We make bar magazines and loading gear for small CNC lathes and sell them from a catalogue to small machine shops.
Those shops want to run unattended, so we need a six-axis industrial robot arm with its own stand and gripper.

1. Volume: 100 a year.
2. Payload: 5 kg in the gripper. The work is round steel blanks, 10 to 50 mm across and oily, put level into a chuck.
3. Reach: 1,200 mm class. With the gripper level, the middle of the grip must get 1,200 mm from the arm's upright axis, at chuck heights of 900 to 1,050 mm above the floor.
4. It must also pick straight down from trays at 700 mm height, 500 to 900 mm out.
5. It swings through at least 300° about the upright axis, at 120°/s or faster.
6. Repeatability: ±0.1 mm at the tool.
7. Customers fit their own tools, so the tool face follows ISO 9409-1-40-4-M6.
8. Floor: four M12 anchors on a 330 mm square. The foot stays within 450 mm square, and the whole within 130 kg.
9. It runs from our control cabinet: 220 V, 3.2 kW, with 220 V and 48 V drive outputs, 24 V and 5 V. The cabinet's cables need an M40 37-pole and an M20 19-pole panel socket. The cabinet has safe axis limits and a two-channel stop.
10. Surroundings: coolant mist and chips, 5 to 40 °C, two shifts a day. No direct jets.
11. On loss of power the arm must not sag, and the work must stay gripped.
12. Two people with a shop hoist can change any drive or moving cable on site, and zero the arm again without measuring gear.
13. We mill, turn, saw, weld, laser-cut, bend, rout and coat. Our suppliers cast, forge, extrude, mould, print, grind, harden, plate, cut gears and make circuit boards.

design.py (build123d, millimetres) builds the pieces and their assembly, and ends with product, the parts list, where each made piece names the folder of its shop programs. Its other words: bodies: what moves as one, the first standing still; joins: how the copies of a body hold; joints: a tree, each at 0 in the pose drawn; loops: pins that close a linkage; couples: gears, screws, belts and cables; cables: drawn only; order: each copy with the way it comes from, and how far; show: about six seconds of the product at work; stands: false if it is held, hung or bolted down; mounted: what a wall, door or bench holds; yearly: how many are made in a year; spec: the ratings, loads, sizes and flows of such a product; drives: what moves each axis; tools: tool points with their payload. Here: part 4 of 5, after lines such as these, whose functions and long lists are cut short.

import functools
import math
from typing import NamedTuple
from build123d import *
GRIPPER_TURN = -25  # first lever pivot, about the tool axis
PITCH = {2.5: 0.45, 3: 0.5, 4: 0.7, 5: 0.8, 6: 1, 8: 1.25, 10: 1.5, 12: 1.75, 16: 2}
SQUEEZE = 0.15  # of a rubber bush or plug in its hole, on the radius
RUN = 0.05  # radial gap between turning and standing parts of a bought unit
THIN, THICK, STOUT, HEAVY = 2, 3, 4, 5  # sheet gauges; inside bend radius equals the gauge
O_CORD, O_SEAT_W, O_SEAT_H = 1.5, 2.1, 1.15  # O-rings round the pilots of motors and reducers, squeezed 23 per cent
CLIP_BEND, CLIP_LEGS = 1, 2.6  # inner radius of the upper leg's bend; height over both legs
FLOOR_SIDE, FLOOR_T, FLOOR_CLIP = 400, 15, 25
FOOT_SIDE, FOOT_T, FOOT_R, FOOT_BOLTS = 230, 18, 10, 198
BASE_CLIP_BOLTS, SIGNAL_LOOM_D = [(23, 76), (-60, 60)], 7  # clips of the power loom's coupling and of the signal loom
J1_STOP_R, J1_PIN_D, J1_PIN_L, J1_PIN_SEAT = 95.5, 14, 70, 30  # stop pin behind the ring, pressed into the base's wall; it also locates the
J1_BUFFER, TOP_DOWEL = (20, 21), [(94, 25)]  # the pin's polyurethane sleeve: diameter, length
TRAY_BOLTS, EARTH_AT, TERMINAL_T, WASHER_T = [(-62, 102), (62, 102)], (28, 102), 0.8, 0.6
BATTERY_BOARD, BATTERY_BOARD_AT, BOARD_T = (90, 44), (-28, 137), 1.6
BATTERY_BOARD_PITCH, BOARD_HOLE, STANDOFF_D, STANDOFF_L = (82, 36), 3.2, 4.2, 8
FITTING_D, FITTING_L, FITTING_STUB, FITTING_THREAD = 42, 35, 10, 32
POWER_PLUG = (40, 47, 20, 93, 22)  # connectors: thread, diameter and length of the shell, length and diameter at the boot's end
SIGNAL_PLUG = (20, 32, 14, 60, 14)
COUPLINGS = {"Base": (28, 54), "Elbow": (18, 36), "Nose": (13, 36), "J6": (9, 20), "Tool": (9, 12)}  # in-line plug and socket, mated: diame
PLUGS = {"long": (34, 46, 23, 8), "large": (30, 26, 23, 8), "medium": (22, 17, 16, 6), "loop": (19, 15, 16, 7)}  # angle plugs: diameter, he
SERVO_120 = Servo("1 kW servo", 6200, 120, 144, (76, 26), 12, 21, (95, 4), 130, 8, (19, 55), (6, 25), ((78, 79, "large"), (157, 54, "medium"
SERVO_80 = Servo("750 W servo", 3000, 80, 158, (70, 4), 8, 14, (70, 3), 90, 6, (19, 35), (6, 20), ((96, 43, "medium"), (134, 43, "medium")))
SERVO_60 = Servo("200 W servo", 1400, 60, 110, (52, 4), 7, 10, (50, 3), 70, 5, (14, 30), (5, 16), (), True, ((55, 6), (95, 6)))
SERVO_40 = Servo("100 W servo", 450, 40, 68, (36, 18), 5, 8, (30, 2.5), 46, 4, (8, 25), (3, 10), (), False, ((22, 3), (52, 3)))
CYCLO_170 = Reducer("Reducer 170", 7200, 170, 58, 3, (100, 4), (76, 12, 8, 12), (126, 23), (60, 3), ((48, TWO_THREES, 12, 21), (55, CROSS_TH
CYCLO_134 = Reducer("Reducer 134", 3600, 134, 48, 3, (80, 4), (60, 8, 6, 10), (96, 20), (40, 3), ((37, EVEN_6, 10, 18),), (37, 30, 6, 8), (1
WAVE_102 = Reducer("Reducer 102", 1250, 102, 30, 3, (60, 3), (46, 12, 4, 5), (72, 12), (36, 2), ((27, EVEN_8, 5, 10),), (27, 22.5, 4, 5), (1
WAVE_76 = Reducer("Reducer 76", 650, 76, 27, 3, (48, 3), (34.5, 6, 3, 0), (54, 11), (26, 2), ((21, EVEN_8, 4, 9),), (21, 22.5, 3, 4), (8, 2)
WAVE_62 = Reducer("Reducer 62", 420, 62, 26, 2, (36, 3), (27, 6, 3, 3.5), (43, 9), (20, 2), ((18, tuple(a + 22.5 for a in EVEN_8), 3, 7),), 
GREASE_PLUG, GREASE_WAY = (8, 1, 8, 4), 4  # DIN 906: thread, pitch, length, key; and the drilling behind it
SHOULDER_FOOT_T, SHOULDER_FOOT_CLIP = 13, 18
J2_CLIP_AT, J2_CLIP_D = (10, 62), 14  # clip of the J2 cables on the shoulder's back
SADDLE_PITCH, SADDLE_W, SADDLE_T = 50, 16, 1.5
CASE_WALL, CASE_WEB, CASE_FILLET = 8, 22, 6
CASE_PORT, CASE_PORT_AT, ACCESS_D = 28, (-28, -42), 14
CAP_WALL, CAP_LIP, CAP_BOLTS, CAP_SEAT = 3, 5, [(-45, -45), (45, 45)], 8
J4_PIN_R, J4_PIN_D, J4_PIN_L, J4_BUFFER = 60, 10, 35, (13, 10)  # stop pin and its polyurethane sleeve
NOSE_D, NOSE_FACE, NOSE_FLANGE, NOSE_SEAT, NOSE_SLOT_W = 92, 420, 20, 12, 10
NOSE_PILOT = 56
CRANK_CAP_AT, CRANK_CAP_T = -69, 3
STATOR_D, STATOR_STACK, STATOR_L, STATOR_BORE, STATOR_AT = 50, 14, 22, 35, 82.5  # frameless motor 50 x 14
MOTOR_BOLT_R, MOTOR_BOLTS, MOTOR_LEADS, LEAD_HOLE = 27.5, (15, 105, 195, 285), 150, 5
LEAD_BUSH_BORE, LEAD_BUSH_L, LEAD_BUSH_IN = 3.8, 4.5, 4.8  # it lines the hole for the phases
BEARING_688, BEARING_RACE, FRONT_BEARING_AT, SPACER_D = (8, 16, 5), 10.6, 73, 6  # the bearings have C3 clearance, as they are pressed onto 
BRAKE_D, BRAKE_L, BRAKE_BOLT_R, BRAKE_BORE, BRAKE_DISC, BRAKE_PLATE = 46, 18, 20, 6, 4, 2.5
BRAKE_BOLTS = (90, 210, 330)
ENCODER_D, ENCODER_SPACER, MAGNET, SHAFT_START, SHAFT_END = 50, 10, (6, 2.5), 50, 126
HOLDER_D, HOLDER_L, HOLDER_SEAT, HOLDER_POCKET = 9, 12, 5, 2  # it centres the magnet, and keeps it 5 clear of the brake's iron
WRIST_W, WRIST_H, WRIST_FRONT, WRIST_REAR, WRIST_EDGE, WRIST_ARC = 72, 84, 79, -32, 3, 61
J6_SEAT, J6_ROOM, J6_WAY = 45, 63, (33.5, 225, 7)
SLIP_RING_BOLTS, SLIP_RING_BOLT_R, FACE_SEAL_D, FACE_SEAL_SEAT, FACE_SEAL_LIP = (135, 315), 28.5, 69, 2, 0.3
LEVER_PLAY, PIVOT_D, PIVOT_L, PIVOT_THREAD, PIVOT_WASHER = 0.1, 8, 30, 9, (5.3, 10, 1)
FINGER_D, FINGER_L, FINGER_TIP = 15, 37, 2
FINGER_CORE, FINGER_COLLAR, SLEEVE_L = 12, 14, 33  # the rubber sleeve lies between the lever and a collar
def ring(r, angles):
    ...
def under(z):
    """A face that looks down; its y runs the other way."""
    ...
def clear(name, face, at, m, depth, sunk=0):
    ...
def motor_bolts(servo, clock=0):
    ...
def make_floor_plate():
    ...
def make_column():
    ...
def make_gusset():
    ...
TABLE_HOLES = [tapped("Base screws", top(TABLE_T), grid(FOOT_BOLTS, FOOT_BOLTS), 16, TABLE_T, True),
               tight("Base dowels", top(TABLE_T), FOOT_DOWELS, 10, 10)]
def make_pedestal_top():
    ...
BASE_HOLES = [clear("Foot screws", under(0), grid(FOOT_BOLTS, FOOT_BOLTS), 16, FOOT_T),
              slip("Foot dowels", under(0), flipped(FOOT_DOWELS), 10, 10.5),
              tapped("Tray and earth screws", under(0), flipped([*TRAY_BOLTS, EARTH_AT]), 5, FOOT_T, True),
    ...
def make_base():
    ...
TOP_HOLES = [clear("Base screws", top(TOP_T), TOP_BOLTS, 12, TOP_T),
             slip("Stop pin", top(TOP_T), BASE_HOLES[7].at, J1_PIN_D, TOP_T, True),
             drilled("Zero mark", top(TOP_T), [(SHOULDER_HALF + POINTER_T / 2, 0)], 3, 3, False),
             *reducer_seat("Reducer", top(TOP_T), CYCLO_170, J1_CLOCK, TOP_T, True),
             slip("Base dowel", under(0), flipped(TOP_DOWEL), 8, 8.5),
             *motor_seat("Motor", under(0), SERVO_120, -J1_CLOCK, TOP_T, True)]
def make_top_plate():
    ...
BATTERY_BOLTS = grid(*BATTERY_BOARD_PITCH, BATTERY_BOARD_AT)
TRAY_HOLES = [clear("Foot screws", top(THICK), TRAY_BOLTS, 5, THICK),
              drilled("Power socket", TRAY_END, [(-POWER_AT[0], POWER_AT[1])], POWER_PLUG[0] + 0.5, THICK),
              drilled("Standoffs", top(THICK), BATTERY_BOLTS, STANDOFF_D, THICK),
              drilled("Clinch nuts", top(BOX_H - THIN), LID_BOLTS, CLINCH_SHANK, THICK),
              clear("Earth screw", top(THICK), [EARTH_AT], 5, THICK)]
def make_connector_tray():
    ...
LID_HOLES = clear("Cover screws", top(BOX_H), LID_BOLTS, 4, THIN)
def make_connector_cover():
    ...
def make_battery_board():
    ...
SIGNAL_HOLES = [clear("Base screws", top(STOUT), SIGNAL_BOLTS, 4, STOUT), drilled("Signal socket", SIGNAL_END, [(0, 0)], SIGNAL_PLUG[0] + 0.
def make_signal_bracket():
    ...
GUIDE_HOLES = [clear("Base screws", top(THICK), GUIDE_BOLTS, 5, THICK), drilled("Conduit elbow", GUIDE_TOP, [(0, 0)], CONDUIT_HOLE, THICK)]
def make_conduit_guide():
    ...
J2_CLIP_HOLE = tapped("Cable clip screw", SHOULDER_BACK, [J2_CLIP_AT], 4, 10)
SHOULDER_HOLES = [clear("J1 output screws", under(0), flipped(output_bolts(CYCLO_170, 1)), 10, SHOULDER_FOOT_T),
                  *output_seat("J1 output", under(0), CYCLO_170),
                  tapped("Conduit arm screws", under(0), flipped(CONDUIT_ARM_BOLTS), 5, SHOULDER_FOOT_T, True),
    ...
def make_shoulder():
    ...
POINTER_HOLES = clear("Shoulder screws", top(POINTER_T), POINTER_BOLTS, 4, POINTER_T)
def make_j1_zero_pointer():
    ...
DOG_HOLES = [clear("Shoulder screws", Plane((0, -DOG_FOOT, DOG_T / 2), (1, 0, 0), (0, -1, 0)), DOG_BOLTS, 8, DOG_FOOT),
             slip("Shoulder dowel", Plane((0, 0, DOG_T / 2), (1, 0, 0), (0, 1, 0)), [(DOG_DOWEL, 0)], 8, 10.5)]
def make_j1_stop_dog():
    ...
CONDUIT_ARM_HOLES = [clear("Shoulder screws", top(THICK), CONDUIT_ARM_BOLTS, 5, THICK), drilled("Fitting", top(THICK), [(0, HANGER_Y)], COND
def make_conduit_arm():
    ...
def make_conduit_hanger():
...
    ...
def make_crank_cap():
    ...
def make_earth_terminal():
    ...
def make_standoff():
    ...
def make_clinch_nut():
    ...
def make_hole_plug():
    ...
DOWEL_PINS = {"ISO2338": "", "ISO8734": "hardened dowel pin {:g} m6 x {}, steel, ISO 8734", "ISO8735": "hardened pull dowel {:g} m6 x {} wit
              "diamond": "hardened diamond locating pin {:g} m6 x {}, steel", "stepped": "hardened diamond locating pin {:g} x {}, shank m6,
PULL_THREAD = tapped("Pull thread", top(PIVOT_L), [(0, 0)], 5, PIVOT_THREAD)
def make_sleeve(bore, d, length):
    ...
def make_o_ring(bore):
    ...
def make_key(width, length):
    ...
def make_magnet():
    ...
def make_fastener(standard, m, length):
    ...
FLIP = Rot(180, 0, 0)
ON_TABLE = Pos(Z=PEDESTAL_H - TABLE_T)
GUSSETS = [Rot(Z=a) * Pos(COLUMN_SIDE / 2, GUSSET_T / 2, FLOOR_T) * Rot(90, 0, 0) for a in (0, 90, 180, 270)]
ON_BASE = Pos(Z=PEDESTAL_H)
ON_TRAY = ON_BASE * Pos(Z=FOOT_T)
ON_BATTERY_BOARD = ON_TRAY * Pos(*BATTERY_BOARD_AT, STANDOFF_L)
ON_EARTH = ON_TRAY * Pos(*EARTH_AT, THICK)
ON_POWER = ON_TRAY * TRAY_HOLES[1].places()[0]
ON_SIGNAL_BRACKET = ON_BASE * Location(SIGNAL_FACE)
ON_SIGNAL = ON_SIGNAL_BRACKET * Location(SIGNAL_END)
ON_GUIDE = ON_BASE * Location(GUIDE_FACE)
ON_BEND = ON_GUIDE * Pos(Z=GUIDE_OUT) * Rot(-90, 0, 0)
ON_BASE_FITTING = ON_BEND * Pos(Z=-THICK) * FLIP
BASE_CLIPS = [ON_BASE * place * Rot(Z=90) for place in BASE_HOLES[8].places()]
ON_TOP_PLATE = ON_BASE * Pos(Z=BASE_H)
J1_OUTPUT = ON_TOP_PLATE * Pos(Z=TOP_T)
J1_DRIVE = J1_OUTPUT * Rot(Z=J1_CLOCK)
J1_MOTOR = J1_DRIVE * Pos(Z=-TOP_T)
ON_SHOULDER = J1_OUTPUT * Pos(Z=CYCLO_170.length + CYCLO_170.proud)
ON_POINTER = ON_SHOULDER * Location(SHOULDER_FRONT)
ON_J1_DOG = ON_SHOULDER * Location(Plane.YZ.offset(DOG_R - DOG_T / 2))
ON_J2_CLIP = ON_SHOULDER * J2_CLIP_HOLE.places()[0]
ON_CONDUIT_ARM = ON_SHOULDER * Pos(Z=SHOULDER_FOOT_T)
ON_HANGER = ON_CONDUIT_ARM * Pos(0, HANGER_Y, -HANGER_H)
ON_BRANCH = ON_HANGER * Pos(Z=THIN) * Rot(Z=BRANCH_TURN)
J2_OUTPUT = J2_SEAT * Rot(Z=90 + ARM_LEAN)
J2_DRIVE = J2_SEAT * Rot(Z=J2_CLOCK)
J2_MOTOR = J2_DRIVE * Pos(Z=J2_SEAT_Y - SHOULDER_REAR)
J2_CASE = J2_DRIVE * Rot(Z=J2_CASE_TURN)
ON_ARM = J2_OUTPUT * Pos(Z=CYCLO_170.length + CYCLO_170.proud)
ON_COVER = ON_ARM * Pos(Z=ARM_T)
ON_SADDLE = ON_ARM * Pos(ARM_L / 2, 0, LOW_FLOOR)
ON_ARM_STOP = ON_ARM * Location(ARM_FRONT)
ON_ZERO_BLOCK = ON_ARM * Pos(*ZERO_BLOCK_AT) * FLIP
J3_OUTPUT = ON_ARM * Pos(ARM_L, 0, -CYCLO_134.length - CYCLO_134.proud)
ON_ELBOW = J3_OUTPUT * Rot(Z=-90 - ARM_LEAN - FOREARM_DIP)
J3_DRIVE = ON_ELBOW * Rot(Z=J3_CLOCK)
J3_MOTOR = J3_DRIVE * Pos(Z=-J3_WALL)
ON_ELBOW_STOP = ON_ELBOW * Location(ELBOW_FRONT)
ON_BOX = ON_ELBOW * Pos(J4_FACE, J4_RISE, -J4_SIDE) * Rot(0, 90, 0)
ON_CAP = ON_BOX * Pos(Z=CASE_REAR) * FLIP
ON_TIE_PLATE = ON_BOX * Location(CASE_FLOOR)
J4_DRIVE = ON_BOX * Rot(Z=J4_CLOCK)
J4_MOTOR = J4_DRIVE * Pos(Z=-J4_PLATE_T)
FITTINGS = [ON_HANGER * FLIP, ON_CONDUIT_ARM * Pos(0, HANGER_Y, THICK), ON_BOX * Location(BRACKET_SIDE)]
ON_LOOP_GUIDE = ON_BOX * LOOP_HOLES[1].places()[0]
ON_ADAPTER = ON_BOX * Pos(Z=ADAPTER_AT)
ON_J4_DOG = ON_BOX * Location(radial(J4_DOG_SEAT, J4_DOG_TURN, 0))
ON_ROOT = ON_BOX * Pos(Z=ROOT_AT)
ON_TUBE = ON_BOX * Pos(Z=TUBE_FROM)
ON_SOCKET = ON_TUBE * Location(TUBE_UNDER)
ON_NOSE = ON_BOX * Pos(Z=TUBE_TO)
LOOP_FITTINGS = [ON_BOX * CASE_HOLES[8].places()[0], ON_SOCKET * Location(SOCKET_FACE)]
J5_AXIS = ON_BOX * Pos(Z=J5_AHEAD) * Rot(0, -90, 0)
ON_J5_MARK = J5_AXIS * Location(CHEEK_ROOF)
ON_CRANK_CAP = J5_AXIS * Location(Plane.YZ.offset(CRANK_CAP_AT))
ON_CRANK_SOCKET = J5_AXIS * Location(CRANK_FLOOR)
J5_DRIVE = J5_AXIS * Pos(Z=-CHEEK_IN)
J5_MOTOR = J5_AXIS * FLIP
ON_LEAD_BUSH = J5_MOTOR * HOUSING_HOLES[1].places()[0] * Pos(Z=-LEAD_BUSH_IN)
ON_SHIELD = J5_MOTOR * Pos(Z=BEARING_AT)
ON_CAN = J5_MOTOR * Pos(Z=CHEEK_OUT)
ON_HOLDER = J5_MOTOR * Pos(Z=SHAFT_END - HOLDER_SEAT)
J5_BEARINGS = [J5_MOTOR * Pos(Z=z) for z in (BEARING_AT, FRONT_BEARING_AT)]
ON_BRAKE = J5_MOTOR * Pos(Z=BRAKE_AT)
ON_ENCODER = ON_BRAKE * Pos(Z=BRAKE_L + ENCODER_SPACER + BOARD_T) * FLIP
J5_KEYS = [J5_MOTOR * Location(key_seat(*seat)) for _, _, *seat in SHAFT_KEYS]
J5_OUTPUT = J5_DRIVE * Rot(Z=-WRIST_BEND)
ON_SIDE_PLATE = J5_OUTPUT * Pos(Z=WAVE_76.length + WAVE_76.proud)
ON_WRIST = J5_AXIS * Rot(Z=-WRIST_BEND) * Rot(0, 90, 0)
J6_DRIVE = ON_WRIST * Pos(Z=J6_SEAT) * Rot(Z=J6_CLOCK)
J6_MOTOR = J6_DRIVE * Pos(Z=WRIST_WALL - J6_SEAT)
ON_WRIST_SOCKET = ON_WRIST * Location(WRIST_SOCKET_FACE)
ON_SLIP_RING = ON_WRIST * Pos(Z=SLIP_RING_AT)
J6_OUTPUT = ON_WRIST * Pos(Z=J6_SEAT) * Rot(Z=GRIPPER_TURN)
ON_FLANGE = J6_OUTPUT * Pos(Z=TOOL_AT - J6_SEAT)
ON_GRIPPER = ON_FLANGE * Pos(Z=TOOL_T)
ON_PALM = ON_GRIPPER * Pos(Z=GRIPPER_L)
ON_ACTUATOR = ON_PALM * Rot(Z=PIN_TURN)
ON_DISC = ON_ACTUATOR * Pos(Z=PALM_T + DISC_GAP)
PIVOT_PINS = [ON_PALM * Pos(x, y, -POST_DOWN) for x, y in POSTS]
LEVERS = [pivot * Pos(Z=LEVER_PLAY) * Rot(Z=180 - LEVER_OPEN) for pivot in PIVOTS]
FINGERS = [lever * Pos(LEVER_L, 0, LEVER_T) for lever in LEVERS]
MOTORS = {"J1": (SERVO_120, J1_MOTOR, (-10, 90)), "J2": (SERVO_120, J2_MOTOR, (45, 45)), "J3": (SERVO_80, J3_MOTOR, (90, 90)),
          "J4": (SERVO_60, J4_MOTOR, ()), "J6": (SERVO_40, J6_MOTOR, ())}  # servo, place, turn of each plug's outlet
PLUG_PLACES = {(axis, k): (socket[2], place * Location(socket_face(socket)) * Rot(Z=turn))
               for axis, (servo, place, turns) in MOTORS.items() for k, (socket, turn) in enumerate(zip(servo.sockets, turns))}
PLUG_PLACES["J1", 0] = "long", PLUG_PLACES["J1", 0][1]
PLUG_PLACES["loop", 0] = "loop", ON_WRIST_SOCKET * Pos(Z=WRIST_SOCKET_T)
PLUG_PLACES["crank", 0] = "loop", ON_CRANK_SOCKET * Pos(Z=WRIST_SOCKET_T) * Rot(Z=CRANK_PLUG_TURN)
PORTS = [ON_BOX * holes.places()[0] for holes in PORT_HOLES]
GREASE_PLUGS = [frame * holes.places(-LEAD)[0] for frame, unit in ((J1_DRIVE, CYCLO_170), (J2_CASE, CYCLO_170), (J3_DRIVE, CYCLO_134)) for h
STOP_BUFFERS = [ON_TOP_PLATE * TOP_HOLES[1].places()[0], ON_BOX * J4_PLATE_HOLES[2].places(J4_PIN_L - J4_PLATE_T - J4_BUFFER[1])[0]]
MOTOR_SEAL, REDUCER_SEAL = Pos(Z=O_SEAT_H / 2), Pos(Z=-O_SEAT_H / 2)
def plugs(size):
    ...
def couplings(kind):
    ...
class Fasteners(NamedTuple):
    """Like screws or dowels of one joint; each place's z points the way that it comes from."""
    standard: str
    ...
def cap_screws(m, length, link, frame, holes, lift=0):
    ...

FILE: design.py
def button_screws(m, length, link, frame, holes, lift=0):
    return cap_screws(m, length, link, frame, holes, lift)._replace(standard="ISO7380")


def far_side(screws, through):
    """The same screws, put in from the holes' other end."""
    return screws._replace(places=[place * Pos(Z=-through) * FLIP for place in screws.places])


def dowels(link, host, frame, holes, length):
    return Fasteners("ISO2338", round(holes.d), length, link, [frame * place for place in holes.places(-holes.depth)], host)


def hardened(pins, standard="ISO8734"):
    return pins._replace(standard=standard)


def diamond_pin(link, host, frame, holes, length, mate):
    """For a pattern's last hole. It is relieved along the line to its round mate, so the pitches of the two pieces needn't agree."""
    (x, y), pins = holes.at[-1], dowels(link, host, frame, holes, length)
    return pins._replace(standard="diamond", places=[pins.places[-1] * Rot(Z=math.degrees(math.atan2(y - mate[1], x - mate[0])))])


def dowel_pair(name, link, host, frame, holes, length, standard="ISO2338"):
    return {f"{name} dowel": dowels(link, host, frame, holes._replace(at=holes.at[:1]), length)._replace(standard=standard),
            f"{name} diamond pin": diamond_pin(link, host, frame, holes, length, holes.at[0])}


def motor_screws(axis, length, link):
    servo, place, _ = MOTORS[axis]
    return cap_screws(servo.screw, length, link, place, clear("Flange", under(-servo.flange), motor_bolts(servo), servo.screw, servo.flange))


def case_screws(unit, length, link, frame):
    return cap_screws(unit.bolts[2], length, link, frame, case_holes(unit))


def output_pin(unit, link, host, frame, holes):
    """Pressed home in the link on the bench. Its head slides into the H7 hole of the reducer's output and stays clear of the floor, so no press works through the main bearing."""
    return diamond_pin(link, host, frame, holes, 2 * unit.dowel[3], (0, 0))._replace(standard="stepped")


CORNER_PLACES = J4_PLATE_HOLES[0].places()
# Screws of drives, stops and gripper are grade 12.9. All but the earth screw and those of the covers are set with medium threadlocker.
FASTENERS = {
    **dowel_pair("Base", "base", "Pedestal top-1", ON_TABLE, TABLE_HOLES[1], 20),
    "Base screw": far_side(cap_screws(16, 35, "base", ON_BASE, BASE_HOLES[0]), FOOT_T),
    "Tray screw": cap_screws(5, 12, "base", ON_TRAY, TRAY_HOLES[0]),
    "Battery board screw": cap_screws(3, 8, "base", ON_TRAY, TRAY_HOLES[2], STANDOFF_L - THICK + BOARD_T),
    "Earth screw": cap_screws(5, 12, "base", ON_TRAY, TRAY_HOLES[4], WASHER_T + TERMINAL_T),
    "Base clip screw": button_screws(4, 10, "base", ON_BASE, BASE_HOLES[8], CLIP_LEGS),
    "Connector cover screw": button_screws(4, 8, "base", ON_TRAY, LID_HOLES),
    "Signal bracket screw": button_screws(4, 12, "base", ON_SIGNAL_BRACKET, SIGNAL_HOLES[0]),
    "Guide screw": button_screws(5, 12, "base", ON_GUIDE, GUIDE_HOLES[0]),
    "Top plate diamond pin": diamond_pin("base", "Base-1", ON_BASE, BASE_HOLES[4], 16, BASE_HOLES[7].at[0]),
    "Top plate screw": cap_screws(12, 40, "base", ON_TOP_PLATE, TOP_HOLES[0]),
    "J1 stop pin": hardened(dowels("base", "Base-1", ON_BASE, BASE_HOLES[7], J1_PIN_L)),
    "J1 motor screw": motor_screws("J1", 25, "base"),
    "J1 case screw": case_screws(CYCLO_170, 60, "base", J1_DRIVE),
    "J1 output dowel": output_pin(CYCLO_170, "shoulder", "Shoulder-1", ON_SHOULDER, SHOULDER_HOLES[2]),
    "J1 output screw": far_side(cap_screws(10, 30, "shoulder", ON_SHOULDER, SHOULDER_HOLES[0]), SHOULDER_FOOT_T),
    "J1 dog dowel": hardened(dowels("shoulder", "Shoulder-1", ON_SHOULDER, SHOULDER_HOLES[5], 20)),
    "J1 dog screw": cap_screws(8, 25, "shoulder", ON_J1_DOG, DOG_HOLES[0]),
    "J1 pointer screw": button_screws(4, 12, "shoulder", ON_POINTER, POINTER_HOLES),
    "J2 clip screw": button_screws(4, 10, "shoulder", ON_SHOULDER, J2_CLIP_HOLE, CLIP_LEGS),
    "Conduit arm screw": button_screws(5, 12, "shoulder", ON_CONDUIT_ARM, CONDUIT_ARM_HOLES[0]),
    "J2 motor screw": motor_screws("J2", 25, "shoulder"),
    "J2 case screw": case_screws(CYCLO_170, 60, "shoulder", J2_DRIVE),
    "J2 output dowel": output_pin(CYCLO_170, "upper arm", "Upper arm-1", ON_ARM, ARM_HOLES[11]),
    "J2 output screw": cap_screws(12, 55, "upper arm", ON_ARM, ARM_HOLES[0]),
    "Saddle screw": button_screws(5, 10, "upper arm", ON_ARM, ARM_HOLES[3], SADDLE_T),
    "Arm cover screw": button_screws(5, 12, "upper arm", ON_COVER, COVER_HOLES),
    "Arm stop screw": button_screws(4, 12, "upper arm", ON_ARM_STOP, ARM_STOP_HOLES),
    "Zero block screw": cap_screws(4, 12, "upper arm", ON_ZERO_BLOCK, ZERO_BLOCK_HOLES),
    "J3 output dowel": output_pin(CYCLO_134, "upper arm", "Upper arm-1", ON_ARM, ARM_HOLES[13]),
    "J3 output screw": cap_screws(10, 50, "upper arm", ON_ARM, ARM_HOLES[1]),
    "J3 motor screw": motor_screws("J3", 20, "elbow"),
    "J3 case screw": case_screws(CYCLO_134, 50, "elbow", J3_DRIVE),
    **dowel_pair("Elbow stop", "elbow", "Elbow plate-1", ON_ELBOW, ELBOW_HOLES[-1], 20, "ISO8734"),
    "Elbow stop screw": cap_screws(8, 20, "elbow", ON_ELBOW_STOP, ELBOW_STOP_HOLES[0]),
    **dowel_pair("Elbow case", "elbow", "Elbow plate-1", ON_ELBOW, ELBOW_HOLES[-3], 20),
    "Elbow case screw": far_side(cap_screws(8, 20, "elbow", ON_BOX, CASE_HOLES[3]), CASE_WALL),
    "Tie plate screw": button_screws(4, 10, "elbow", ON_TIE_PLATE, TIE_HOLES),
    "Elbow cap screw": cap_screws(4, 16, "elbow", ON_CAP, CAP_HOLES),
    **dowel_pair("J4 plate", "elbow", "Elbow case-1", ON_BOX, CASE_HOLES[1], 12),
    "J4 plate screw": Fasteners("ISO4762", 10, 30, "elbow", [ON_BOX * place * Pos(Z=sheet) for place, sheet in zip(CORNER_PLACES, (STOUT, 0, 0, 0))]),
    "Loop bracket screw": cap_screws(6, 12, "elbow", ON_BOX, LOOP_HOLES[0]),
    "J4 stop pin": hardened(dowels("elbow", "J4 plate-1", ON_BOX, J4_PLATE_HOLES[2], J4_PIN_L)),
    "J4 motor screw": motor_screws("J4", 16, "elbow"),
    "J4 case screw": case_screws(WAVE_102, 35, "elbow", J4_DRIVE),
    "J4 output dowel": output_pin(WAVE_102, "forearm", "J4 adapter-1", ON_ADAPTER, ADAPTER_HOLES[3]),
    "J4 output screw": cap_screws(5, 20, "forearm", ON_ADAPTER, ADAPTER_HOLES[0]),
    "J4 dog screw": cap_screws(5, 25, "forearm", ON_J4_DOG, J4_DOG_HOLES),
    "Forearm root dowel": dowels("forearm", "J4 adapter-1", ON_ADAPTER, ADAPTER_HOLES[2], 10),
    "Forearm root screw": cap_screws(6, 20, "forearm", ON_ROOT, ROOT_HOLES[0]),
    "Root cross pin": dowels("forearm", "Forearm root-1", ON_ROOT, ROOT_HOLES[2], 10),
    "Nose cross pin": dowels("forearm", "Forearm nose-1", ON_NOSE, NOSE_HOLES[2], 10),
    "Loop socket screw": button_screws(4, 12, "forearm", ON_SOCKET, SOCKET_HOLES[0]),
    "Forearm nose dowel": dowels("forearm", "Forearm nose-1", ON_NOSE, NOSE_HOLES[1], 10),
    "Forearm nose screw": far_side(cap_screws(5, 20, "forearm", ON_NOSE, NOSE_HOLES[0]), NOSE_SEAT),
    "J5 zero plate screw": button_screws(3, 8, "forearm", ON_J5_MARK, J5_MARK_HOLES),
    "J5 case screw": cap_screws(3, 25, "forearm", J5_AXIS, WRIST_BRACKET_HOLES[5]),
    "J5 shield screw": cap_screws(3, 40, "forearm", ON_SHIELD, SHIELD_HOLES[0]),
    "J5 brake screw": cap_screws(3, 35, "forearm", ON_SHIELD, SHIELD_HOLES[1], BRAKE_L + ENCODER_SPACER + BOARD_T),
    "J5 can screw": button_screws(3, 10, "forearm", ON_CAN, CAN_HOLES),
    "J5 output dowel": output_pin(WAVE_76, "wrist", "Wrist side plate-1", ON_SIDE_PLATE, SIDE_PLATE_HOLES[4]),
    "J5 output screw": cap_screws(4, 12, "wrist", ON_SIDE_PLATE, SIDE_PLATE_HOLES[0]),
    **dowel_pair("Side plate", "wrist", "Wrist body-1", ON_WRIST, WRIST_HOLES[8], 10),
    "Side plate screw": cap_screws(4, 16, "wrist", ON_SIDE_PLATE, SIDE_PLATE_HOLES[2]),
    "Wrist cap screw": cap_screws(4, 16, "wrist", ON_WRIST, WRIST_CAP_HOLES),
    "J6 motor screw": motor_screws("J6", 12, "wrist"),
    "J6 case screw": case_screws(WAVE_62, 30, "wrist", J6_DRIVE),
    "Slip ring set screw": cap_screws(4, 10, "wrist", ON_WRIST, WRIST_HOLES[11], SLIP_RING_R + 10 - WRIST_H / 2)._replace(standard="ISO4026"),
    "Slip ring screw": cap_screws(3, 5, "hand", ON_FLANGE, TOOL_HOLES[3]),
    "J6 output dowel": output_pin(WAVE_62, "hand", "Tool flange-1", ON_FLANGE, TOOL_HOLES[4]),
    "J6 output screw": cap_screws(3, 16, "hand", ON_FLANGE, TOOL_HOLES[0]),
    "Tool dowel": dowels("hand", "Tool flange-1", ON_FLANGE, TOOL_HOLES[2], 12),
    "Tool screw": cap_screws(6, 12, "hand", ON_GRIPPER, GRIPPER_HOLES[0]),
    "Palm dowel": dowels("hand", "Gripper body-1", ON_GRIPPER, GRIPPER_HOLES[1], 8),
    "Palm screw": Fasteners("ISO4762", 3, 8, "hand", [ON_GRIPPER * holes.places()[0] for holes in HAND_HOLES]),
    "Pivot pin": Fasteners("ISO8735", PIVOT_D, PIVOT_L, "hand", PIVOT_PINS, "Gripper palm-1"),
    "Pivot screw": Fasteners("ISO7380", PULL_THREAD.d, 8, "hand", [pin * Pos(Z=PIVOT_L + PIVOT_WASHER[2]) for pin in PIVOT_PINS]),
    "Actuator screw": cap_screws(3, 8, "hand", ON_PALM, PALM_HOLES[1]),
    "Disc screw": cap_screws(3, 10, "disc", ON_DISC, DISC_HOLES[0])._replace(standard="ISO10642"),
    "Drive pin": hardened(dowels("disc", "Drive disc-1", ON_DISC, DISC_HOLES[1], 10)),
    "Finger screw": Fasteners("ISO10642", 5, 16, "", [lever * LEVER_HOLES[1].places()[0] for lever in LEVERS]),
}


def fasteners(name):
    kind = FASTENERS[name]
    return [place * make_fastener(kind.standard, kind.m, kind.length) for place in kind.places]


if __name__ == "__main__":
    assembly = Compound(children=[
        Location() * make_floor_plate(),  # Floor plate-1
        Pos(Z=FLOOR_T) * make_column(),  # Column-1
        *[place * make_gusset() for place in GUSSETS],  # Gusset
        ON_TABLE * make_pedestal_top(),  # Pedestal top-1
        ON_BASE * make_base(),  # Base-1
        ON_TRAY * make_connector_tray(),  # Connector tray-1
        ON_TRAY * make_connector_cover(),  # Connector cover-1
        ON_BATTERY_BOARD * make_battery_board(),  # Battery board-1
        ON_SIGNAL_BRACKET * make_signal_bracket(),  # Signal bracket-1
        ON_GUIDE * make_conduit_guide(),  # Conduit guide-1
        ON_TOP_PLATE * make_top_plate(),  # Top plate-1
        ON_SHOULDER * make_shoulder(),  # Shoulder-1
        ON_J1_DOG * make_j1_stop_dog(),  # J1 stop dog-1
        ON_POINTER * make_j1_zero_pointer(),  # J1 zero pointer-1
        ON_CONDUIT_ARM * make_conduit_arm(),  # Conduit arm-1
        ON_HANGER * make_conduit_hanger(),  # Conduit hanger-1
        ON_ARM * make_upper_arm(),  # Upper arm-1
        ON_COVER * make_arm_cover(),  # Arm cover-1
        ON_ARM_STOP * make_arm_stop(),  # Arm stop-1
        ON_ZERO_BLOCK * make_zero_block(),  # Zero block-1
        ON_ELBOW * make_elbow_plate(),  # Elbow plate-1
        ON_ELBOW_STOP * make_elbow_stop(),  # Elbow stop-1
        ON_BOX * make_elbow_case(),  # Elbow case-1
        ON_BOX * make_j4_plate(),  # J4 plate-1
        ON_CAP * make_elbow_cap(),  # Elbow cap-1
        ON_BOX * make_elbow_bracket(),  # Elbow bracket-1
        ON_BOX * make_loop_bracket(),  # Loop bracket-1
        ON_TIE_PLATE * make_tie_plate(),  # Tie plate-1
        ON_ADAPTER * make_j4_adapter(),  # J4 adapter-1
        ON_J4_DOG * make_j4_stop_dog(),  # J4 stop dog-1
        ON_ROOT * make_forearm_root(),  # Forearm root-1
        ON_TUBE * make_forearm_tube(),  # Forearm tube-1
        ON_NOSE * make_forearm_nose(),  # Forearm nose-1
        ON_SOCKET * make_loop_socket(),  # Loop socket-1
        J5_AXIS * make_wrist_bracket(),  # Wrist bracket-1
        J5_MOTOR * make_j5_motor_housing(),  # J5 motor housing-1
        ON_J5_MARK * make_j5_zero_plate(),  # J5 zero plate-1
        ON_SHIELD * make_j5_end_shield(),  # J5 end shield-1
        J5_MOTOR * make_j5_shaft(),  # J5 shaft-1
        ON_HOLDER * make_magnet_holder(),  # Magnet holder-1
        ON_CAN * make_j5_can(),  # J5 can-1
        ON_CAN * make_j5_gasket(),  # J5 gasket-1
        ON_ENCODER * make_encoder_board(),  # Encoder board-1
        ON_WRIST * make_wrist_body(),  # Wrist body-1

        ON_SIDE_PLATE * make_wrist_side_plate(),  # Wrist side plate-1
        ON_WRIST * make_wrist_cap(),  # Wrist cap-1
        ON_FLANGE * make_tool_flange(),  # Tool flange-1
        ON_GRIPPER * make_gripper_body(),  # Gripper body-1
        ON_PALM * make_gripper_palm(),  # Gripper palm-1
        ON_DISC * make_drive_disc(),  # Drive disc-1
        *[place * make_lever() for place in LEVERS],  # Lever
        *[place * make_finger() for place in FINGERS],  # Finger
        *[place * make_servo_housing(SERVO_120) for place in (J1_MOTOR, J2_MOTOR)],  # 1 kW servo housing
        *[place * make_servo_stator(SERVO_120) for place in (J1_MOTOR, J2_MOTOR)],  # 1 kW servo stator
        *[place * make_servo_rotor(SERVO_120) for place in (J1_MOTOR, J2_MOTOR)],  # 1 kW servo rotor
        *[place * make_servo_encoder(SERVO_120) for place in (J1_MOTOR, J2_MOTOR)],  # 1 kW servo encoder
        *[place * make_servo_brake(SERVO_120) for place in (J1_MOTOR, J2_MOTOR)],  # 1 kW servo brake
        *[frame * place * make_servo_bearing(SERVO_120) for frame in (J1_MOTOR, J2_MOTOR) for place in servo_bearings(SERVO_120)],  # 1 kW servo bearing
        J3_MOTOR * make_servo_housing(SERVO_80),  # 750 W servo housing-1
        J3_MOTOR * make_servo_stator(SERVO_80),  # 750 W servo stator-1
        J3_MOTOR * make_servo_rotor(SERVO_80),  # 750 W servo rotor-1
        J3_MOTOR * make_servo_encoder(SERVO_80),  # 750 W servo encoder-1
        J3_MOTOR * make_servo_brake(SERVO_80),  # 750 W servo brake-1
        *[J3_MOTOR * place * make_servo_bearing(SERVO_80) for place in servo_bearings(SERVO_80)],  # 750 W servo bearing
        J4_MOTOR * make_servo_housing(SERVO_60),  # 200 W servo housing-1
        J4_MOTOR * make_servo_stator(SERVO_60),  # 200 W servo stator-1
        J4_MOTOR * make_servo_rotor(SERVO_60),  # 200 W servo rotor-1
        J4_MOTOR * make_servo_encoder(SERVO_60),  # 200 W servo encoder-1
        J4_MOTOR * make_servo_brake(SERVO_60),  # 200 W servo brake-1
        *[J4_MOTOR * place * make_servo_bearing(SERVO_60) for place in servo_bearings(SERVO_60)],  # 200 W servo bearing
        J6_MOTOR * make_servo_housing(SERVO_40),  # 100 W servo housing-1
        J6_MOTOR * make_servo_stator(SERVO_40),  # 100 W servo stator-1
        J6_MOTOR * make_servo_rotor(SERVO_40),  # 100 W servo rotor-1
        J6_MOTOR * make_servo_encoder(SERVO_40),  # 100 W servo encoder-1
        *[J6_MOTOR * place * make_servo_bearing(SERVO_40) for place in servo_bearings(SERVO_40)],  # 100 W servo bearing
        *[place * make_reducer_case(CYCLO_170) for place in (J1_DRIVE, J2_CASE)],  # Reducer 170 case
        *[place * make_main_bearing(CYCLO_170) for place in (J1_DRIVE, J2_CASE)],  # Reducer 170 main bearing
        *[place * make_lip_seal(CYCLO_170) for place in (J1_DRIVE, J2_CASE)],  # Reducer 170 seal
        *[place * make_input_seal(CYCLO_170) for place in (J1_DRIVE, J2_CASE)],  # Reducer 170 input seal
        *[place * make_reducer_input(CYCLO_170) for place in (J1_DRIVE, J2_DRIVE)],  # Reducer 170 input
        *[place * make_reducer_output(CYCLO_170) for place in (J1_OUTPUT, J2_OUTPUT)],  # Reducer 170 output
        *[frame * place * make_cycloidal_disc(CYCLO_170) for frame in (J1_OUTPUT, J2_OUTPUT) for place in disc_places(CYCLO_170)],  # Reducer 170 disc
        J3_DRIVE * make_reducer_case(CYCLO_134),  # Reducer 134 case-1
        J3_DRIVE * make_main_bearing(CYCLO_134),  # Reducer 134 main bearing-1
        J3_DRIVE * make_lip_seal(CYCLO_134),  # Reducer 134 seal-1
        J3_DRIVE * make_input_seal(CYCLO_134),  # Reducer 134 input seal-1
        J3_DRIVE * make_reducer_input(CYCLO_134),  # Reducer 134 input-1
        J3_OUTPUT * make_reducer_output(CYCLO_134),  # Reducer 134 output-1
        *[J3_OUTPUT * place * make_cycloidal_disc(CYCLO_134) for place in disc_places(CYCLO_134)],  # Reducer 134 disc
        J4_DRIVE * make_reducer_case(WAVE_102),  # Reducer 102 case-1
        J4_DRIVE * make_main_bearing(WAVE_102),  # Reducer 102 main bearing-1
        J4_DRIVE * make_lip_seal(WAVE_102),  # Reducer 102 seal-1
        J4_DRIVE * make_input_seal(WAVE_102),  # Reducer 102 input seal-1
        J4_DRIVE * make_reducer_input(WAVE_102),  # Reducer 102 input-1
        ON_BOX * make_reducer_output(WAVE_102),  # Reducer 102 output-1
        ON_BOX * make_flexspline(WAVE_102),  # Reducer 102 flexspline-1
        J5_DRIVE * make_reducer_case(WAVE_76),  # Reducer 76 case-1
        J5_DRIVE * make_main_bearing(WAVE_76),  # Reducer 76 main bearing-1
        J5_DRIVE * make_lip_seal(WAVE_76),  # Reducer 76 seal-1
        J5_DRIVE * make_input_seal(WAVE_76),  # Reducer 76 input seal-1
        J5_DRIVE * make_reducer_input(WAVE_76),  # Reducer 76 input-1
        J5_OUTPUT * make_reducer_output(WAVE_76),  # Reducer 76 output-1
        J5_OUTPUT * make_flexspline(WAVE_76),  # Reducer 76 flexspline-1
        J6_DRIVE * make_reducer_case(WAVE_62),  # Reducer 62 case-1
        J6_DRIVE * make_main_bearing(WAVE_62),  # Reducer 62 main bearing-1
        J6_DRIVE * make_lip_seal(WAVE_62),  # Reducer 62 seal-1
        J6_DRIVE * make_input_seal(WAVE_62),  # Reducer 62 input seal-1
        J6_DRIVE * make_reducer_input(WAVE_62),  # Reducer 62 input-1
        J6_OUTPUT * make_reducer_output(WAVE_62),  # Reducer 62 output-1
        J6_OUTPUT * make_flexspline(WAVE_62),  # Reducer 62 flexspline-1
        *[place * make_grease_plug() for place in GREASE_PLUGS],  # Grease plug
        STOP_BUFFERS[0] * make_sleeve(J1_PIN_D - 2 * SQUEEZE, *J1_BUFFER),  # J1 buffer-1
        STOP_BUFFERS[1] * make_sleeve(J4_PIN_D - 2 * SQUEEZE, *J4_BUFFER),  # J4 buffer-1
        J5_MOTOR * Pos(Z=STATOR_AT) * make_j5_stator_stack(),  # J5 stator stack-1
        J5_MOTOR * Pos(Z=STATOR_AT) * make_j5_stator_windings(),  # J5 stator windings-1
        J5_MOTOR * Pos(Z=STATOR_AT) * make_j5_rotor(),  # J5 rotor-1
        J5_KEYS[0] * make_key(*SHAFT_KEYS[0][:2]),  # J5 drive key-1
        J5_KEYS[1] * make_key(*SHAFT_KEYS[1][:2]),  # J5 brake key-1
        *[place * make_sleeve(BEARING_688[0], BEARING_RACE, BEARING_688[2]) for place in J5_BEARINGS],  # J5 bearing inner ring
        *[place * make_sleeve(BEARING_RACE + 2 * RUN, *BEARING_688[1:]) for place in J5_BEARINGS],  # J5 bearing outer ring
        J5_MOTOR * Pos(Z=WASHER_AT) * make_wave_washer(),  # J5 wave washer-1
        ON_BRAKE * make_j5_brake_body(),  # J5 brake body-1
        ON_BRAKE * make_j5_brake_socket(),  # J5 brake socket-1
        ON_BRAKE * make_j5_brake_plate(),  # J5 brake plate-1
        ON_BRAKE * make_j5_brake_disc(),  # J5 brake disc-1
        ON_HOLDER * Pos(Z=HOLDER_L - HOLDER_POCKET) * make_magnet(),  # Encoder magnet-1
        *[ON_BRAKE * Pos(x, y, BRAKE_L) * make_sleeve(BOARD_HOLE, SPACER_D, ENCODER_SPACER) for x, y in ring(BRAKE_BOLT_R, BRAKE_BOLTS)],  # Encoder spacer
        *[ON_TRAY * Pos(x, y) * make_standoff() for x, y in BATTERY_BOLTS],  # Board standoff
        *[ON_TRAY * place * FLIP * make_clinch_nut() for place in TRAY_HOLES[3].places(-THICK)],  # Clinch nut
        ON_EARTH * make_sleeve(5.3, 10, WASHER_T),  # Earth washer-1
        ON_EARTH * Pos(Z=WASHER_T) * make_earth_terminal(),  # Earth terminal-1
        ON_SLIP_RING * make_slip_ring_stator(),  # Slip ring stator-1
        ON_SLIP_RING * Rot(Z=GRIPPER_TURN) * make_slip_ring_rotor(),  # Slip ring rotor-1
        ON_WRIST * Pos(Z=SEAL_AT) * make_face_seal(),  # Flange seal-1
        ON_PALM * make_actuator_case(),  # Gripper actuator case-1
        ON_ACTUATOR * make_actuator_output(),  # Gripper actuator output-1
        *[place * Pos(Z=PIVOT_L) * make_sleeve(*PIVOT_WASHER) for place in PIVOT_PINS],  # Pivot washer
        *[place * make_sleeve(FINGER_CORE - 2 * SQUEEZE, FINGER_D, SLEEVE_L) for place in FINGERS],  # Finger sleeve
        *[place * MOTOR_SEAL * make_o_ring(SERVO_120.pilot[0]) for place in (J1_MOTOR, J2_MOTOR)],  # O-ring 95
        J3_MOTOR * MOTOR_SEAL * make_o_ring(SERVO_80.pilot[0]),  # O-ring 70-1
        J4_MOTOR * MOTOR_SEAL * make_o_ring(SERVO_60.pilot[0]),  # O-ring 50-1
        *[place * REDUCER_SEAL * make_o_ring(CYCLO_170.spigot[0]) for place in (J1_DRIVE, J2_DRIVE)],  # O-ring 100
        J3_DRIVE * REDUCER_SEAL * make_o_ring(CYCLO_134.spigot[0]),  # O-ring 80-1
        J4_DRIVE * REDUCER_SEAL * make_o_ring(WAVE_102.spigot[0]),  # O-ring 60-1
        *plugs("long"),  # Long plug
        *plugs("large"),  # Large plug
        *plugs("medium"),  # Medium plug
        *plugs("loop"),  # Loop plug
        *couplings("Base"),  # Base coupling
        *couplings("Elbow"),  # Elbow coupling
        *couplings("Nose"),  # Nose coupling
        *couplings("J6"),  # J6 coupling
        *couplings("Tool"),  # Tool coupling
        *[place * make_wrist_socket() for place in (ON_WRIST_SOCKET, ON_CRANK_SOCKET)],  # Wrist socket
        ON_WRIST_SOCKET * Pos(Z=-CAP_WALL) * FLIP * make_lock_nut(PLUGS["loop"][2]),  # Lock nut M16-1
        *[place * make_cable_bush(CASE_PORT, CASE_WALL) for place in PORTS],  # Port bush
        *[place * make_loop_fitting() for place in LOOP_FITTINGS],  # Loop fitting
        ON_POWER * make_connector(POWER_PLUG),  # Power connector-1
        ON_SIGNAL * make_connector(SIGNAL_PLUG),  # Signal connector-1
        ON_SIGNAL * Pos(Z=-STOUT) * FLIP * make_lock_nut(SIGNAL_PLUG[0]),  # Lock nut M20-1
        FITTINGS[2] * Pos(Z=-STOUT) * FLIP * make_lock_nut(FITTING_THREAD),  # Lock nut M32-1
        ON_POWER * Pos(Z=-THICK) * FLIP * make_lock_nut(POWER_PLUG[0]),  # Lock nut M40-1
        ON_BEND * make_conduit_elbow(),  # Conduit elbow-1
        ON_BASE * make_conduit_seal(),  # Conduit seal-1
        ON_BASE_FITTING * make_base_fitting(),  # Base fitting-1
        *[place * make_conduit_fitting() for place in FITTINGS],  # Conduit fitting
        ON_BRANCH * make_branch_sleeve(),  # Branch sleeve-1
        ON_SADDLE * make_conduit_saddle(),  # Conduit saddle-1
        ON_J2_CLIP * make_p_clip(J2_CLIP_D),  # J2 cable clip-1
        BASE_CLIPS[0] * make_p_clip(COUPLINGS["Base"][0]),  # Coupling clip-1
        BASE_CLIPS[1] * make_p_clip(SIGNAL_LOOM_D),  # Signal loom clip-1
        ON_CRANK_CAP * make_crank_cap(),  # Crank cap-1
        ON_LEAD_BUSH * make_sleeve(LEAD_BUSH_BORE, LEAD_HOLE + 2 * SQUEEZE, LEAD_BUSH_L),  # Lead bush-1
        ON_LOOP_GUIDE * make_loop_guide(),  # Loop guide-1
        *[ON_BOX * place * make_hole_plug() for place in CASE_HOLES[6].places()],  # Hole plug
        *fasteners("Base dowel"),  # Base dowel
        *fasteners("Base diamond pin"),  # Base diamond pin
        *fasteners("Base screw"),  # Base screw
        *fasteners("Tray screw"),  # Tray screw
        *fasteners("Battery board screw"),  # Battery board screw
        *fasteners("Earth screw"),  # Earth screw
        *fasteners("Base clip screw"),  # Base clip screw
        *fasteners("Connector cover screw"),  # Connector cover screw
        *fasteners("Signal bracket screw"),  # Signal bracket screw
        *fasteners("Guide screw"),  # Guide screw
        *fasteners("Top plate diamond pin"),  # Top plate diamond pin
        *fasteners("Top plate screw"),  # Top plate screw
        *fasteners("J1 stop pin"),  # J1 stop pin
        *fasteners("J1 motor screw"),  # J1 motor screw
        *fasteners("J1 case screw"),  # J1 case screw
        *fasteners("J1 output dowel"),  # J1 output dowel
        *fasteners("J1 output screw"),  # J1 output screw
        *fasteners("J1 dog dowel"),  # J1 dog dowel
        *fasteners("J1 dog screw"),  # J1 dog screw
        *fasteners("J1 pointer screw"),  # J1 pointer screw
        *fasteners("J2 clip screw"),  # J2 clip screw
        *fasteners("Conduit arm screw"),  # Conduit arm screw
        *fasteners("J2 motor screw"),  # J2 motor screw
        *fasteners("J2 case screw"),  # J2 case screw
        *fasteners("J2 output dowel"),  # J2 output dowel
        *fasteners("J2 output screw"),  # J2 output screw
        *fasteners("Saddle screw"),  # Saddle screw
        *fasteners("Arm cover screw"),  # Arm cover screw
        *fasteners("Arm stop screw"),  # Arm stop screw
        *fasteners("Zero block screw"),  # Zero block screw
        *fasteners("J3 output dowel"),  # J3 output dowel
        *fasteners("J3 output screw"),  # J3 output screw
        *fasteners("J3 motor screw"),  # J3 motor screw
        *fasteners("J3 case screw"),  # J3 case screw
        *fasteners("Elbow stop dowel"),  # Elbow stop dowel
        *fasteners("Elbow stop diamond pin"),  # Elbow stop diamond pin
        *fasteners("Elbow stop screw"),  # Elbow stop screw
        *fasteners("Elbow case dowel"),  # Elbow case dowel
        *fasteners("Elbow case diamond pin"),  # Elbow case diamond pin
        *fasteners("Elbow case screw"),  # Elbow case screw
        *fasteners("Tie plate screw"),  # Tie plate screw
        *fasteners("Elbow cap screw"),  # Elbow cap screw
        *fasteners("J4 plate dowel"),  # J4 plate dowel
        *fasteners("J4 plate diamond pin"),  # J4 plate diamond pin
        *fasteners("J4 plate screw"),  # J4 plate screw
        *fasteners("Loop bracket screw"),  # Loop bracket screw
        *fasteners("J4 stop pin"),  # J4 stop pin
        *fasteners("J4 motor screw"),  # J4 motor screw
        *fasteners("J4 case screw"),  # J4 case screw
        *fasteners("J4 output dowel"),  # J4 output dowel
        *fasteners("J4 output screw"),  # J4 output screw
        *fasteners("J4 dog screw"),  # J4 dog screw
        *fasteners("Forearm root dowel"),  # Forearm root dowel
        *fasteners("Forearm root screw"),  # Forearm root screw
        *fasteners("Root cross pin"),  # Root cross pin
        *fasteners("Nose cross pin"),  # Nose cross pin
        *fasteners("Loop socket screw"),  # Loop socket screw
        *fasteners("Forearm nose dowel"),  # Forearm nose dowel
        *fasteners("Forearm nose screw"),  # Forearm nose screw
        *fasteners("J5 zero plate screw"),  # J5 zero plate screw
        *fasteners("J5 case screw"),  # J5 case screw
        *fasteners("J5 shield screw"),  # J5 shield screw
        *fasteners("J5 brake screw"),  # J5 brake screw
        *fasteners("J5 can screw"),  # J5 can screw
        *fasteners("J5 output dowel"),  # J5 output dowel
        *fasteners("J5 output screw"),  # J5 output screw
        *fasteners("Side plate dowel"),  # Side plate dowel
        *fasteners("Side plate diamond pin"),  # Side plate diamond pin
        *fasteners("Side plate screw"),  # Side plate screw
        *fasteners("Wrist cap screw"),  # Wrist cap screw
        *fasteners("J6 motor screw"),  # J6 motor screw
        *fasteners("J6 case screw"),  # J6 case screw
        *fasteners("Slip ring set screw"),  # Slip ring set screw
        *fasteners("Slip ring screw"),  # Slip ring screw
        *fasteners("J6 output dowel"),  # J6 output dowel
        *fasteners("J6 output screw"),  # J6 output screw
        *fasteners("Tool dowel"),  # Tool dowel
        *fasteners("Tool screw"),  # Tool screw
        *fasteners("Palm dowel"),  # Palm dowel
        *fasteners("Palm screw"),  # Palm screw
        *fasteners("Pivot pin"),  # Pivot pin
        *fasteners("Pivot screw"),  # Pivot screw
        *fasteners("Actuator screw"),  # Actuator screw
        *fasteners("Disc screw"),  # Disc screw
        *fasteners("Drive pin"),  # Drive pin
        *fasteners("Finger screw"),  # Finger screw
    ])


# ================================================================ product
WHITE, GREY, BLACK, DARK, MOTOR_BLACK = "#f0f0ee paint", "#7b7b7f paint", "#262626 paint", "blackened steel", "#2c2a2a paint"
STEEL, SHEET, C45, TOUGH, ALLOY = "mild steel S235", "steel DC01", "steel C45", "alloy steel 42CrMo4", "aluminium 6061-T6"
MADE = {  # name: link, material, finish
    "Floor plate": ("base", STEEL, GREY), "Column": ("base", STEEL, GREY), "Gusset": ("base", STEEL, GREY), "Pedestal top": ("base", STEEL, WHITE),
    "Base": ("base", "aluminium A356", WHITE), "Top plate": ("base", ALLOY, WHITE), "Connector tray": ("base", "galvanised steel DX51D", "zinc steel"), "Connector cover": ("base", SHEET, WHITE),
    "Battery board": ("base", "FR4", "green"), "Signal bracket": ("base", STEEL, BLACK), "Conduit guide": ("base", STEEL, BLACK),
    "Shoulder": ("shoulder", ALLOY, WHITE), "J1 stop dog": ("shoulder", "structural steel S355", DARK), "J1 zero pointer": ("shoulder", STEEL, DARK),
    "Conduit arm": ("shoulder", STEEL, BLACK), "Conduit hanger": ("shoulder", SHEET, BLACK),
    "Upper arm": ("upper arm", ALLOY, WHITE), "Arm cover": ("upper arm", "aluminium 5052-H32", WHITE), "Arm stop": ("upper arm", TOUGH, DARK), "Zero block": ("upper arm", ALLOY, WHITE),
    "Elbow plate": ("elbow", ALLOY, WHITE), "Elbow stop": ("elbow", TOUGH, DARK), "Elbow case": ("elbow", "aluminium 6063-T6", WHITE), "J4 plate": ("elbow", ALLOY, WHITE),
    "Elbow cap": ("elbow", "PA12", WHITE), "Elbow bracket": ("elbow", STEEL, BLACK), "Loop bracket": ("elbow", STEEL, BLACK), "Tie plate": ("elbow", STEEL, BLACK),
    "J4 adapter": ("forearm", ALLOY, WHITE), "J4 stop dog": ("forearm", TOUGH, DARK), "Forearm root": ("forearm", ALLOY, WHITE), "Forearm tube": ("forearm", ALLOY, WHITE),
    "Forearm nose": ("forearm", ALLOY, WHITE), "Loop socket": ("forearm", ALLOY, "black anodised aluminium"), "Wrist bracket": ("forearm", ALLOY, WHITE), "J5 zero plate": ("forearm", STEEL, BLACK),
    "J5 motor housing": ("forearm", ALLOY, "aluminium"), "J5 end shield": ("forearm", C45, DARK), "J5 can": ("forearm", "PA12", WHITE), "J5 gasket": ("forearm", "foam", "black rubber"),
    "Encoder board": ("forearm", "FR4", "green"), "J5 shaft": ("J5 rotor", "stainless steel 303", "steel"), "Magnet holder": ("J5 rotor", "brass C360", "brass"),
    "Wrist body": ("wrist", ALLOY, WHITE), "Wrist side plate": ("wrist", ALLOY, WHITE), "Wrist cap": ("wrist", "PA12", WHITE),
    "Tool flange": ("hand", C45, "nickel"), "Gripper body": ("hand", ALLOY, "aluminium"), "Gripper palm": ("hand", C45, DARK), "Drive disc": ("disc", C45, DARK),
    "Lever": ("", TOUGH, DARK), "Finger": ("", C45, DARK)}
pieces = {name: {"folder": name.lower().replace(" ", "_"), "material": material, "finish": finish} for name, (_, material, finish) in MADE.items()}
bodies = {name: [] for name in ("base", "shoulder", "upper arm", "elbow", "forearm", "wrist", "hand", "disc", "lever 1", "lever 2", "lever 3", *(f"J{k} rotor" for k in range(1, 7)))}


def copies(name, count=1, first=1):
    return [f"{name}-{k}" for k in range(first, first + count)]


def spot(frame, point=(0, 0, 0)):
    return [round(v, 3) for v in (frame * Pos(*point)).position]


def way(frame, direction=(0, 0, 1)):
    return [round(v, 6) for v in ((frame * Pos(*direction)).position - frame.position).normalized()]


def thread(male, d, start, end, pitch=None):
    return {"male": male, "d": d, "pitch": pitch or PITCH[d], "from": start, "to": end}


def tapped_threads(*patterns):
    return [thread(False, h.d, spot(place), spot(place, (0, 0, -h.depth)), h.pitch) for h in patterns for place in h.places()]


def axial_thread(male, d, z0, z1, pitch=1.5):
    return thread(male, d, [0, 0, z0], [0, 0, z1], pitch)


def buy(name, bought, material, finish, grams, links, threads=None):
    """Lists a bought piece, and gives its copies to their links in turn."""
    pieces[name] = {"bought": bought, "material": material, "finish": finish, "grams": round(grams, 1), **({"threads": threads} if threads else {})}
    for copy, link in zip(copies(name, len(links)), links):
        bodies[link].append(copy)


def servo_parts(servo, k=1):
    names = ("housing", "stator", "rotor", "encoder", *(("brake",) if servo.brake else ()))
    return [f"{servo.name} {name}-{k}" for name in names] + copies(f"{servo.name} bearing", 2, 2 * k - 1)


def reducer_parts(unit, k=1):
    names = ("case", "output", "main bearing", "seal", "input seal", "input", *(("flexspline",) if unit.teeth_r else ()))
    return [f"{unit.name} {name}-{k}" for name in names] + ([] if unit.teeth_r else copies(f"{unit.name} disc", 2, 2 * k - 1))


def buy_servo(servo, rating, links, rotors):
    bought = f"AC {servo.name} motor, {servo.frame} frame, {rating}, 3000 rpm, absolute encoder, thermal protector" + (", 24 V brake" if servo.brake else "") + (", flying leads" if servo.leads else "")
    sockets = [thread(True, PLUGS[s[2]][2], spot(Location(socket_face(s))), spot(Location(socket_face(s)), (0, 0, 0.4 * PLUGS[s[2]][1])), 1) for s in servo.sockets]
    buy(f"{servo.name} housing", bought, "aluminium", MOTOR_BLACK, (0.3 if servo.brake else 0.33) * servo.grams, links, sockets)
    buy(f"{servo.name} stator", bought, "laminated silicon steel and copper", "copper", (0.32 if servo.brake else 0.35) * servo.grams, links)
    buy(f"{servo.name} rotor", bought, "steel with neodymium magnets", "steel", 0.19 * servo.grams, rotors)
    buy(f"{servo.name} bearing", bought, "bearing steel", "steel", 0.015 * servo.grams, [link for link in links for _ in (0, 1)])
    buy(f"{servo.name} encoder", bought, "glass-epoxy board in plastic", "green", (0.02 if servo.brake else 0.1) * servo.grams, links)
    if servo.brake:
        buy(f"{servo.name} brake", bought, "steel", "zinc steel", 0.14 * servo.grams, links)


def buy_reducer(unit, rated, cases, outputs, rotors):
    bought = f"{'strain wave' if unit.teeth_r else 'cycloidal'} reducer {unit.d}, {unit.ratio} to 1, {rated} N m, with main bearing, seals on both shafts and " + ("a captive Oldham input" if unit.teeth_r else "two grease ports")
    buy(f"{unit.name} case", bought, "alloy steel", DARK, 0.48 * unit.grams, cases, tapped_threads(*grease_ports(unit)) if unit.bolts[3] else tapped_threads(case_holes(unit)))
    buy(f"{unit.name} output", bought, "alloy steel", DARK, 0.27 * unit.grams, outputs, tapped_threads(*output_holes(unit)))
    buy(f"{unit.name} main bearing", bought, "bearing steel", "steel", 0.055 * unit.grams, cases)
    buy(f"{unit.name} seal", bought, "rubber NBR", "black rubber", 0.002 * unit.grams, cases)
    buy(f"{unit.name} input seal", bought, "rubber NBR", "black rubber", 0.11 * reducer_inside(unit)[5], cases)
    buy(f"{unit.name} input", bought, "alloy steel", "steel", (0.165 if unit.teeth_r else 0.035) * unit.grams, rotors)
    if unit.teeth_r:
        buy(f"{unit.name} flexspline", bought, "alloy steel", "steel", 0.028 * unit.grams, outputs)
    else:
        buy(f"{unit.name} disc", bought, "bearing steel", "steel", 0.08 * unit.grams, [link for link in outputs for _ in (0, 1)])


for name, (link, _, _) in MADE.items():
    if link:
        bodies[link] += copies(name, len(GUSSETS) if name == "Gusset" else 1)
for name, (standard, m, length, link, places, _) in FASTENERS.items():
    if DOWEL_PINS.get(standard):
        pieces[name] = {"bought": DOWEL_PINS[standard].format(m, length), "material": "hardened steel, 60 HRC", "finish": "ground steel", "grams": round(0.00785 * make_fastener(standard, m, length).volume, 1)}
    else:
        pieces[name] = {"bought": f"{standard} {m:g}x{length}"} if standard in DOWEL_PINS else {"bought": f"{standard} M{m:g}x{length}", "finish": DARK}
    if link:
        bodies[link] += copies(name, len(places))
pieces["Pivot pin"]["threads"] = tapped_threads(PULL_THREAD)
for k in (1, 2, 3):
    bodies[f"lever {k}"] += [f"Lever-{k}", f"Finger-{k}", f"Finger screw-{k}"]

buy_servo(SERVO_120, "220 V, 3.3 N m", ["base", "shoulder"], ["J1 rotor", "J2 rotor"])
buy_servo(SERVO_80, "220 V, 2.4 N m", ["elbow"], ["J3 rotor"])
buy_servo(SERVO_60, "220 V, 0.64 N m", ["elbow"], ["J4 rotor"])
buy_servo(SERVO_40, "48 V, 0.32 N m", ["wrist"], ["J6 rotor"])
buy_reducer(CYCLO_170, 400, ["base", "shoulder"], ["shoulder", "upper arm"], ["J1 rotor", "J2 rotor"])
buy_reducer(CYCLO_134, 170, ["elbow"], ["upper arm"], ["J3 rotor"])
buy_reducer(WAVE_102, 63, ["elbow"], ["forearm"], ["J4 rotor"])
buy_reducer(WAVE_76, 22, ["forearm"], ["wrist"], ["J5 rotor"])
buy_reducer(WAVE_62, 5.4, ["wrist"], ["hand"], ["J6 rotor"])
FRAMELESS, BRAKE = "frameless torque motor 50 x 14, bore 26, 48 V 130 W, 0.42 N m", "holding brake 46 with side socket, spring-applied, 0.5 N m, 24 V 7 W"
SLIP_RING, ACTUATOR = "through-bore slip ring, bore 50, with flanged rotor, 4 ways of 2 A, 60 V", "flat servo actuator 50 x 24, 48 V 30 W, 5 N m, 11 N m peak, with brake and bus driver"
buy("J5 stator stack", FRAMELESS, "laminated silicon steel", "steel", 69.3, ["forearm"])
buy("J5 stator windings", FRAMELESS, "copper, potted", "copper", 43, ["forearm"])
buy("J5 rotor", FRAMELESS, "steel ring with neodymium magnets", "nickel", 48.8, ["J5 rotor"])
buy("J5 brake body", BRAKE, STEEL, "zinc steel", 132, ["forearm"])
buy("J5 brake socket", BRAKE, "PA6 with copper contacts", "white plastic", 0.3, ["forearm"])
buy("J5 brake plate", BRAKE, STEEL, "steel", 29, ["forearm"])
buy("J5 brake disc", BRAKE, "steel hub, aluminium disc with linings", "black linings", 13, ["J5 rotor"])
buy("J5 drive key", "parallel key DIN6885 A 2 x 2 x 10, steel C45", C45, "bright steel", 0.3, ["J5 rotor"])
buy("J5 brake key", "parallel key DIN6885 A 2 x 2 x 8, steel C45", C45, "bright steel", 0.2, ["J5 rotor"])
buy("J5 bearing inner ring", "BEARING 688", "bearing steel", "steel", 1.2, ["J5 rotor"] * 2)
buy("J5 bearing outer ring", "BEARING 688", "bearing steel", "steel", 2.8, ["forearm"] * 2)
buy("J5 wave washer", "wave spring washer for a 16 mm bearing, 12.8 x 15.6 x 0.2, free height 1.5", "spring steel", DARK, 0.1, ["forearm"])
buy("Encoder magnet", "MAGNET 6x2.5", "neodymium, magnetised across", "nickel", 0.5, ["J5 rotor"])
buy("Encoder spacer", f"aluminium round spacer M3 x {ENCODER_SPACER}, plain, outside {SPACER_D}", "aluminium", "plain aluminium", 0.55, ["forearm"] * 3)
buy("Board standoff", f"STANDOFF M3x{STANDOFF_L}", "steel", "zinc steel", 0.4, ["base"] * 4)
buy("Clinch nut", "CLINCH M4", "steel", "zinc steel", 0.6, ["base"] * 2)
buy("Earth washer", "toothed lock washer 5.3 x 10", "spring steel", "zinc steel", 0.2, ["base"])
buy("Earth terminal", "crimp ring terminal for M5, 2.5 mm2, bare", "copper", "tin", 1.2, ["base"])
buy("Slip ring stator", SLIP_RING, "glass-epoxy with gold brushes", "black plastic", 7, ["wrist"])
buy("Slip ring rotor", SLIP_RING, "glass-epoxy with gold tracks", "black plastic", 11, ["hand"], tapped_threads(SLIP_RING_HOLES))
buy("Flange seal", f"axial lip seal {J6_ROOM} x {FACE_SEAL_D}, NBR", "rubber NBR", "black rubber", 1.4, ["wrist"])
buy("Crank cap", f"sealing end cap {NOSE_PILOT} x {CRANK_CAP_T}, NBR on steel", "rubber NBR", "black rubber", 14, ["forearm"])
buy("Grease plug", "taper screw plug DIN 906 M8x1, hexagon socket, steel", "steel", DARK, 2.5, [link for link in ("base", "shoulder", "elbow") for _ in (0, 1)],
    [axial_thread(True, GREASE_PLUG[0], 0, -GREASE_PLUG[2], GREASE_PLUG[1])])
for axis, pin, size, grams, link in (("J1", J1_PIN_D, J1_BUFFER, 4.2, "base"), ("J4", J4_PIN_D, J4_BUFFER, 0.7, "elbow")):
    buy(f"{axis} buffer", "polyurethane rubber sleeve {:g} x {} x {}, 95 Shore A".format(pin - 2 * SQUEEZE, *size), "polyurethane rubber", "black rubber", grams, [link])
buy("Gripper actuator case", ACTUATOR, "aluminium and steel", "black anodised aluminium", 170, ["hand"], tapped_threads(ACTUATOR_HOLES))

buy("Gripper actuator output", ACTUATOR, "alloy steel", "steel", 45, ["disc"], tapped_threads(ACTUATOR_OUTPUT_HOLES))
buy("Pivot washer", "ISO7089 M5", "steel", DARK, 0.4, ["hand"] * 3)
buy("Finger sleeve", f"rubber sleeve {FINGER_CORE - 2 * SQUEEZE:g} x {FINGER_D} x {SLEEVE_L}, NBR, 90 Shore A", "rubber NBR", "#3a3a3c rubber", 2.8, ["lever 1", "lever 2", "lever 3"])
for size, links in ((95, ["base", "shoulder"]), (100, ["base", "shoulder"]), (80, ["elbow"]), (70, ["elbow"]), (60, ["elbow"]), (50, ["elbow"])):
    buy(f"O-ring {size}", f"ORING {size}x{O_CORD}", "rubber NBR", "black rubber", size / 140, links)
MOTOR_LINKS = {"J1": "base", "J2": "shoulder", "J3": "elbow", "J4": "elbow", "J6": "wrist", "loop": "wrist", "crank": "forearm"}
PLUG_COPIES = {}
for size, rating, grams in (("long", "500 V 20 A", 110), ("large", "500 V 20 A", 60), ("medium", "250 V 12 A", 25), ("loop", "60 V 7 A", 16)):
    sockets, name = [key for key, (kind, _) in PLUG_PLACES.items() if kind == size], f"{size.capitalize()} plug"
    buy(name, f"keyed angle plug M{PLUGS[size][2]}, {PLUGS[size][1]} high, {rating}", "zinc and PA6", "#2c2a2a plastic", grams, [MOTOR_LINKS[axis] for axis, _ in sockets],
        [axial_thread(False, PLUGS[size][2], 0, 0.4 * PLUGS[size][1], 1)])
    PLUG_COPIES.update(zip(sockets, copies(name, len(sockets))))
STUB = [axial_thread(True, FITTING_THREAD, 0, -FITTING_STUB)]
buy("Power connector", "keyed circular connector M40, 37 poles, 400 V 13 A, socket and plug with boot", "zinc and PA6", "black plastic", 240, ["base"], [axial_thread(True, POWER_PLUG[0], 0, -FITTING_STUB)])
buy("Signal connector", "keyed circular connector M20, 19 poles, 60 V 2 A, socket and plug with boot", "zinc and PA6", "black plastic", 70, ["base"], [axial_thread(True, SIGNAL_PLUG[0], 0, -FITTING_STUB)])
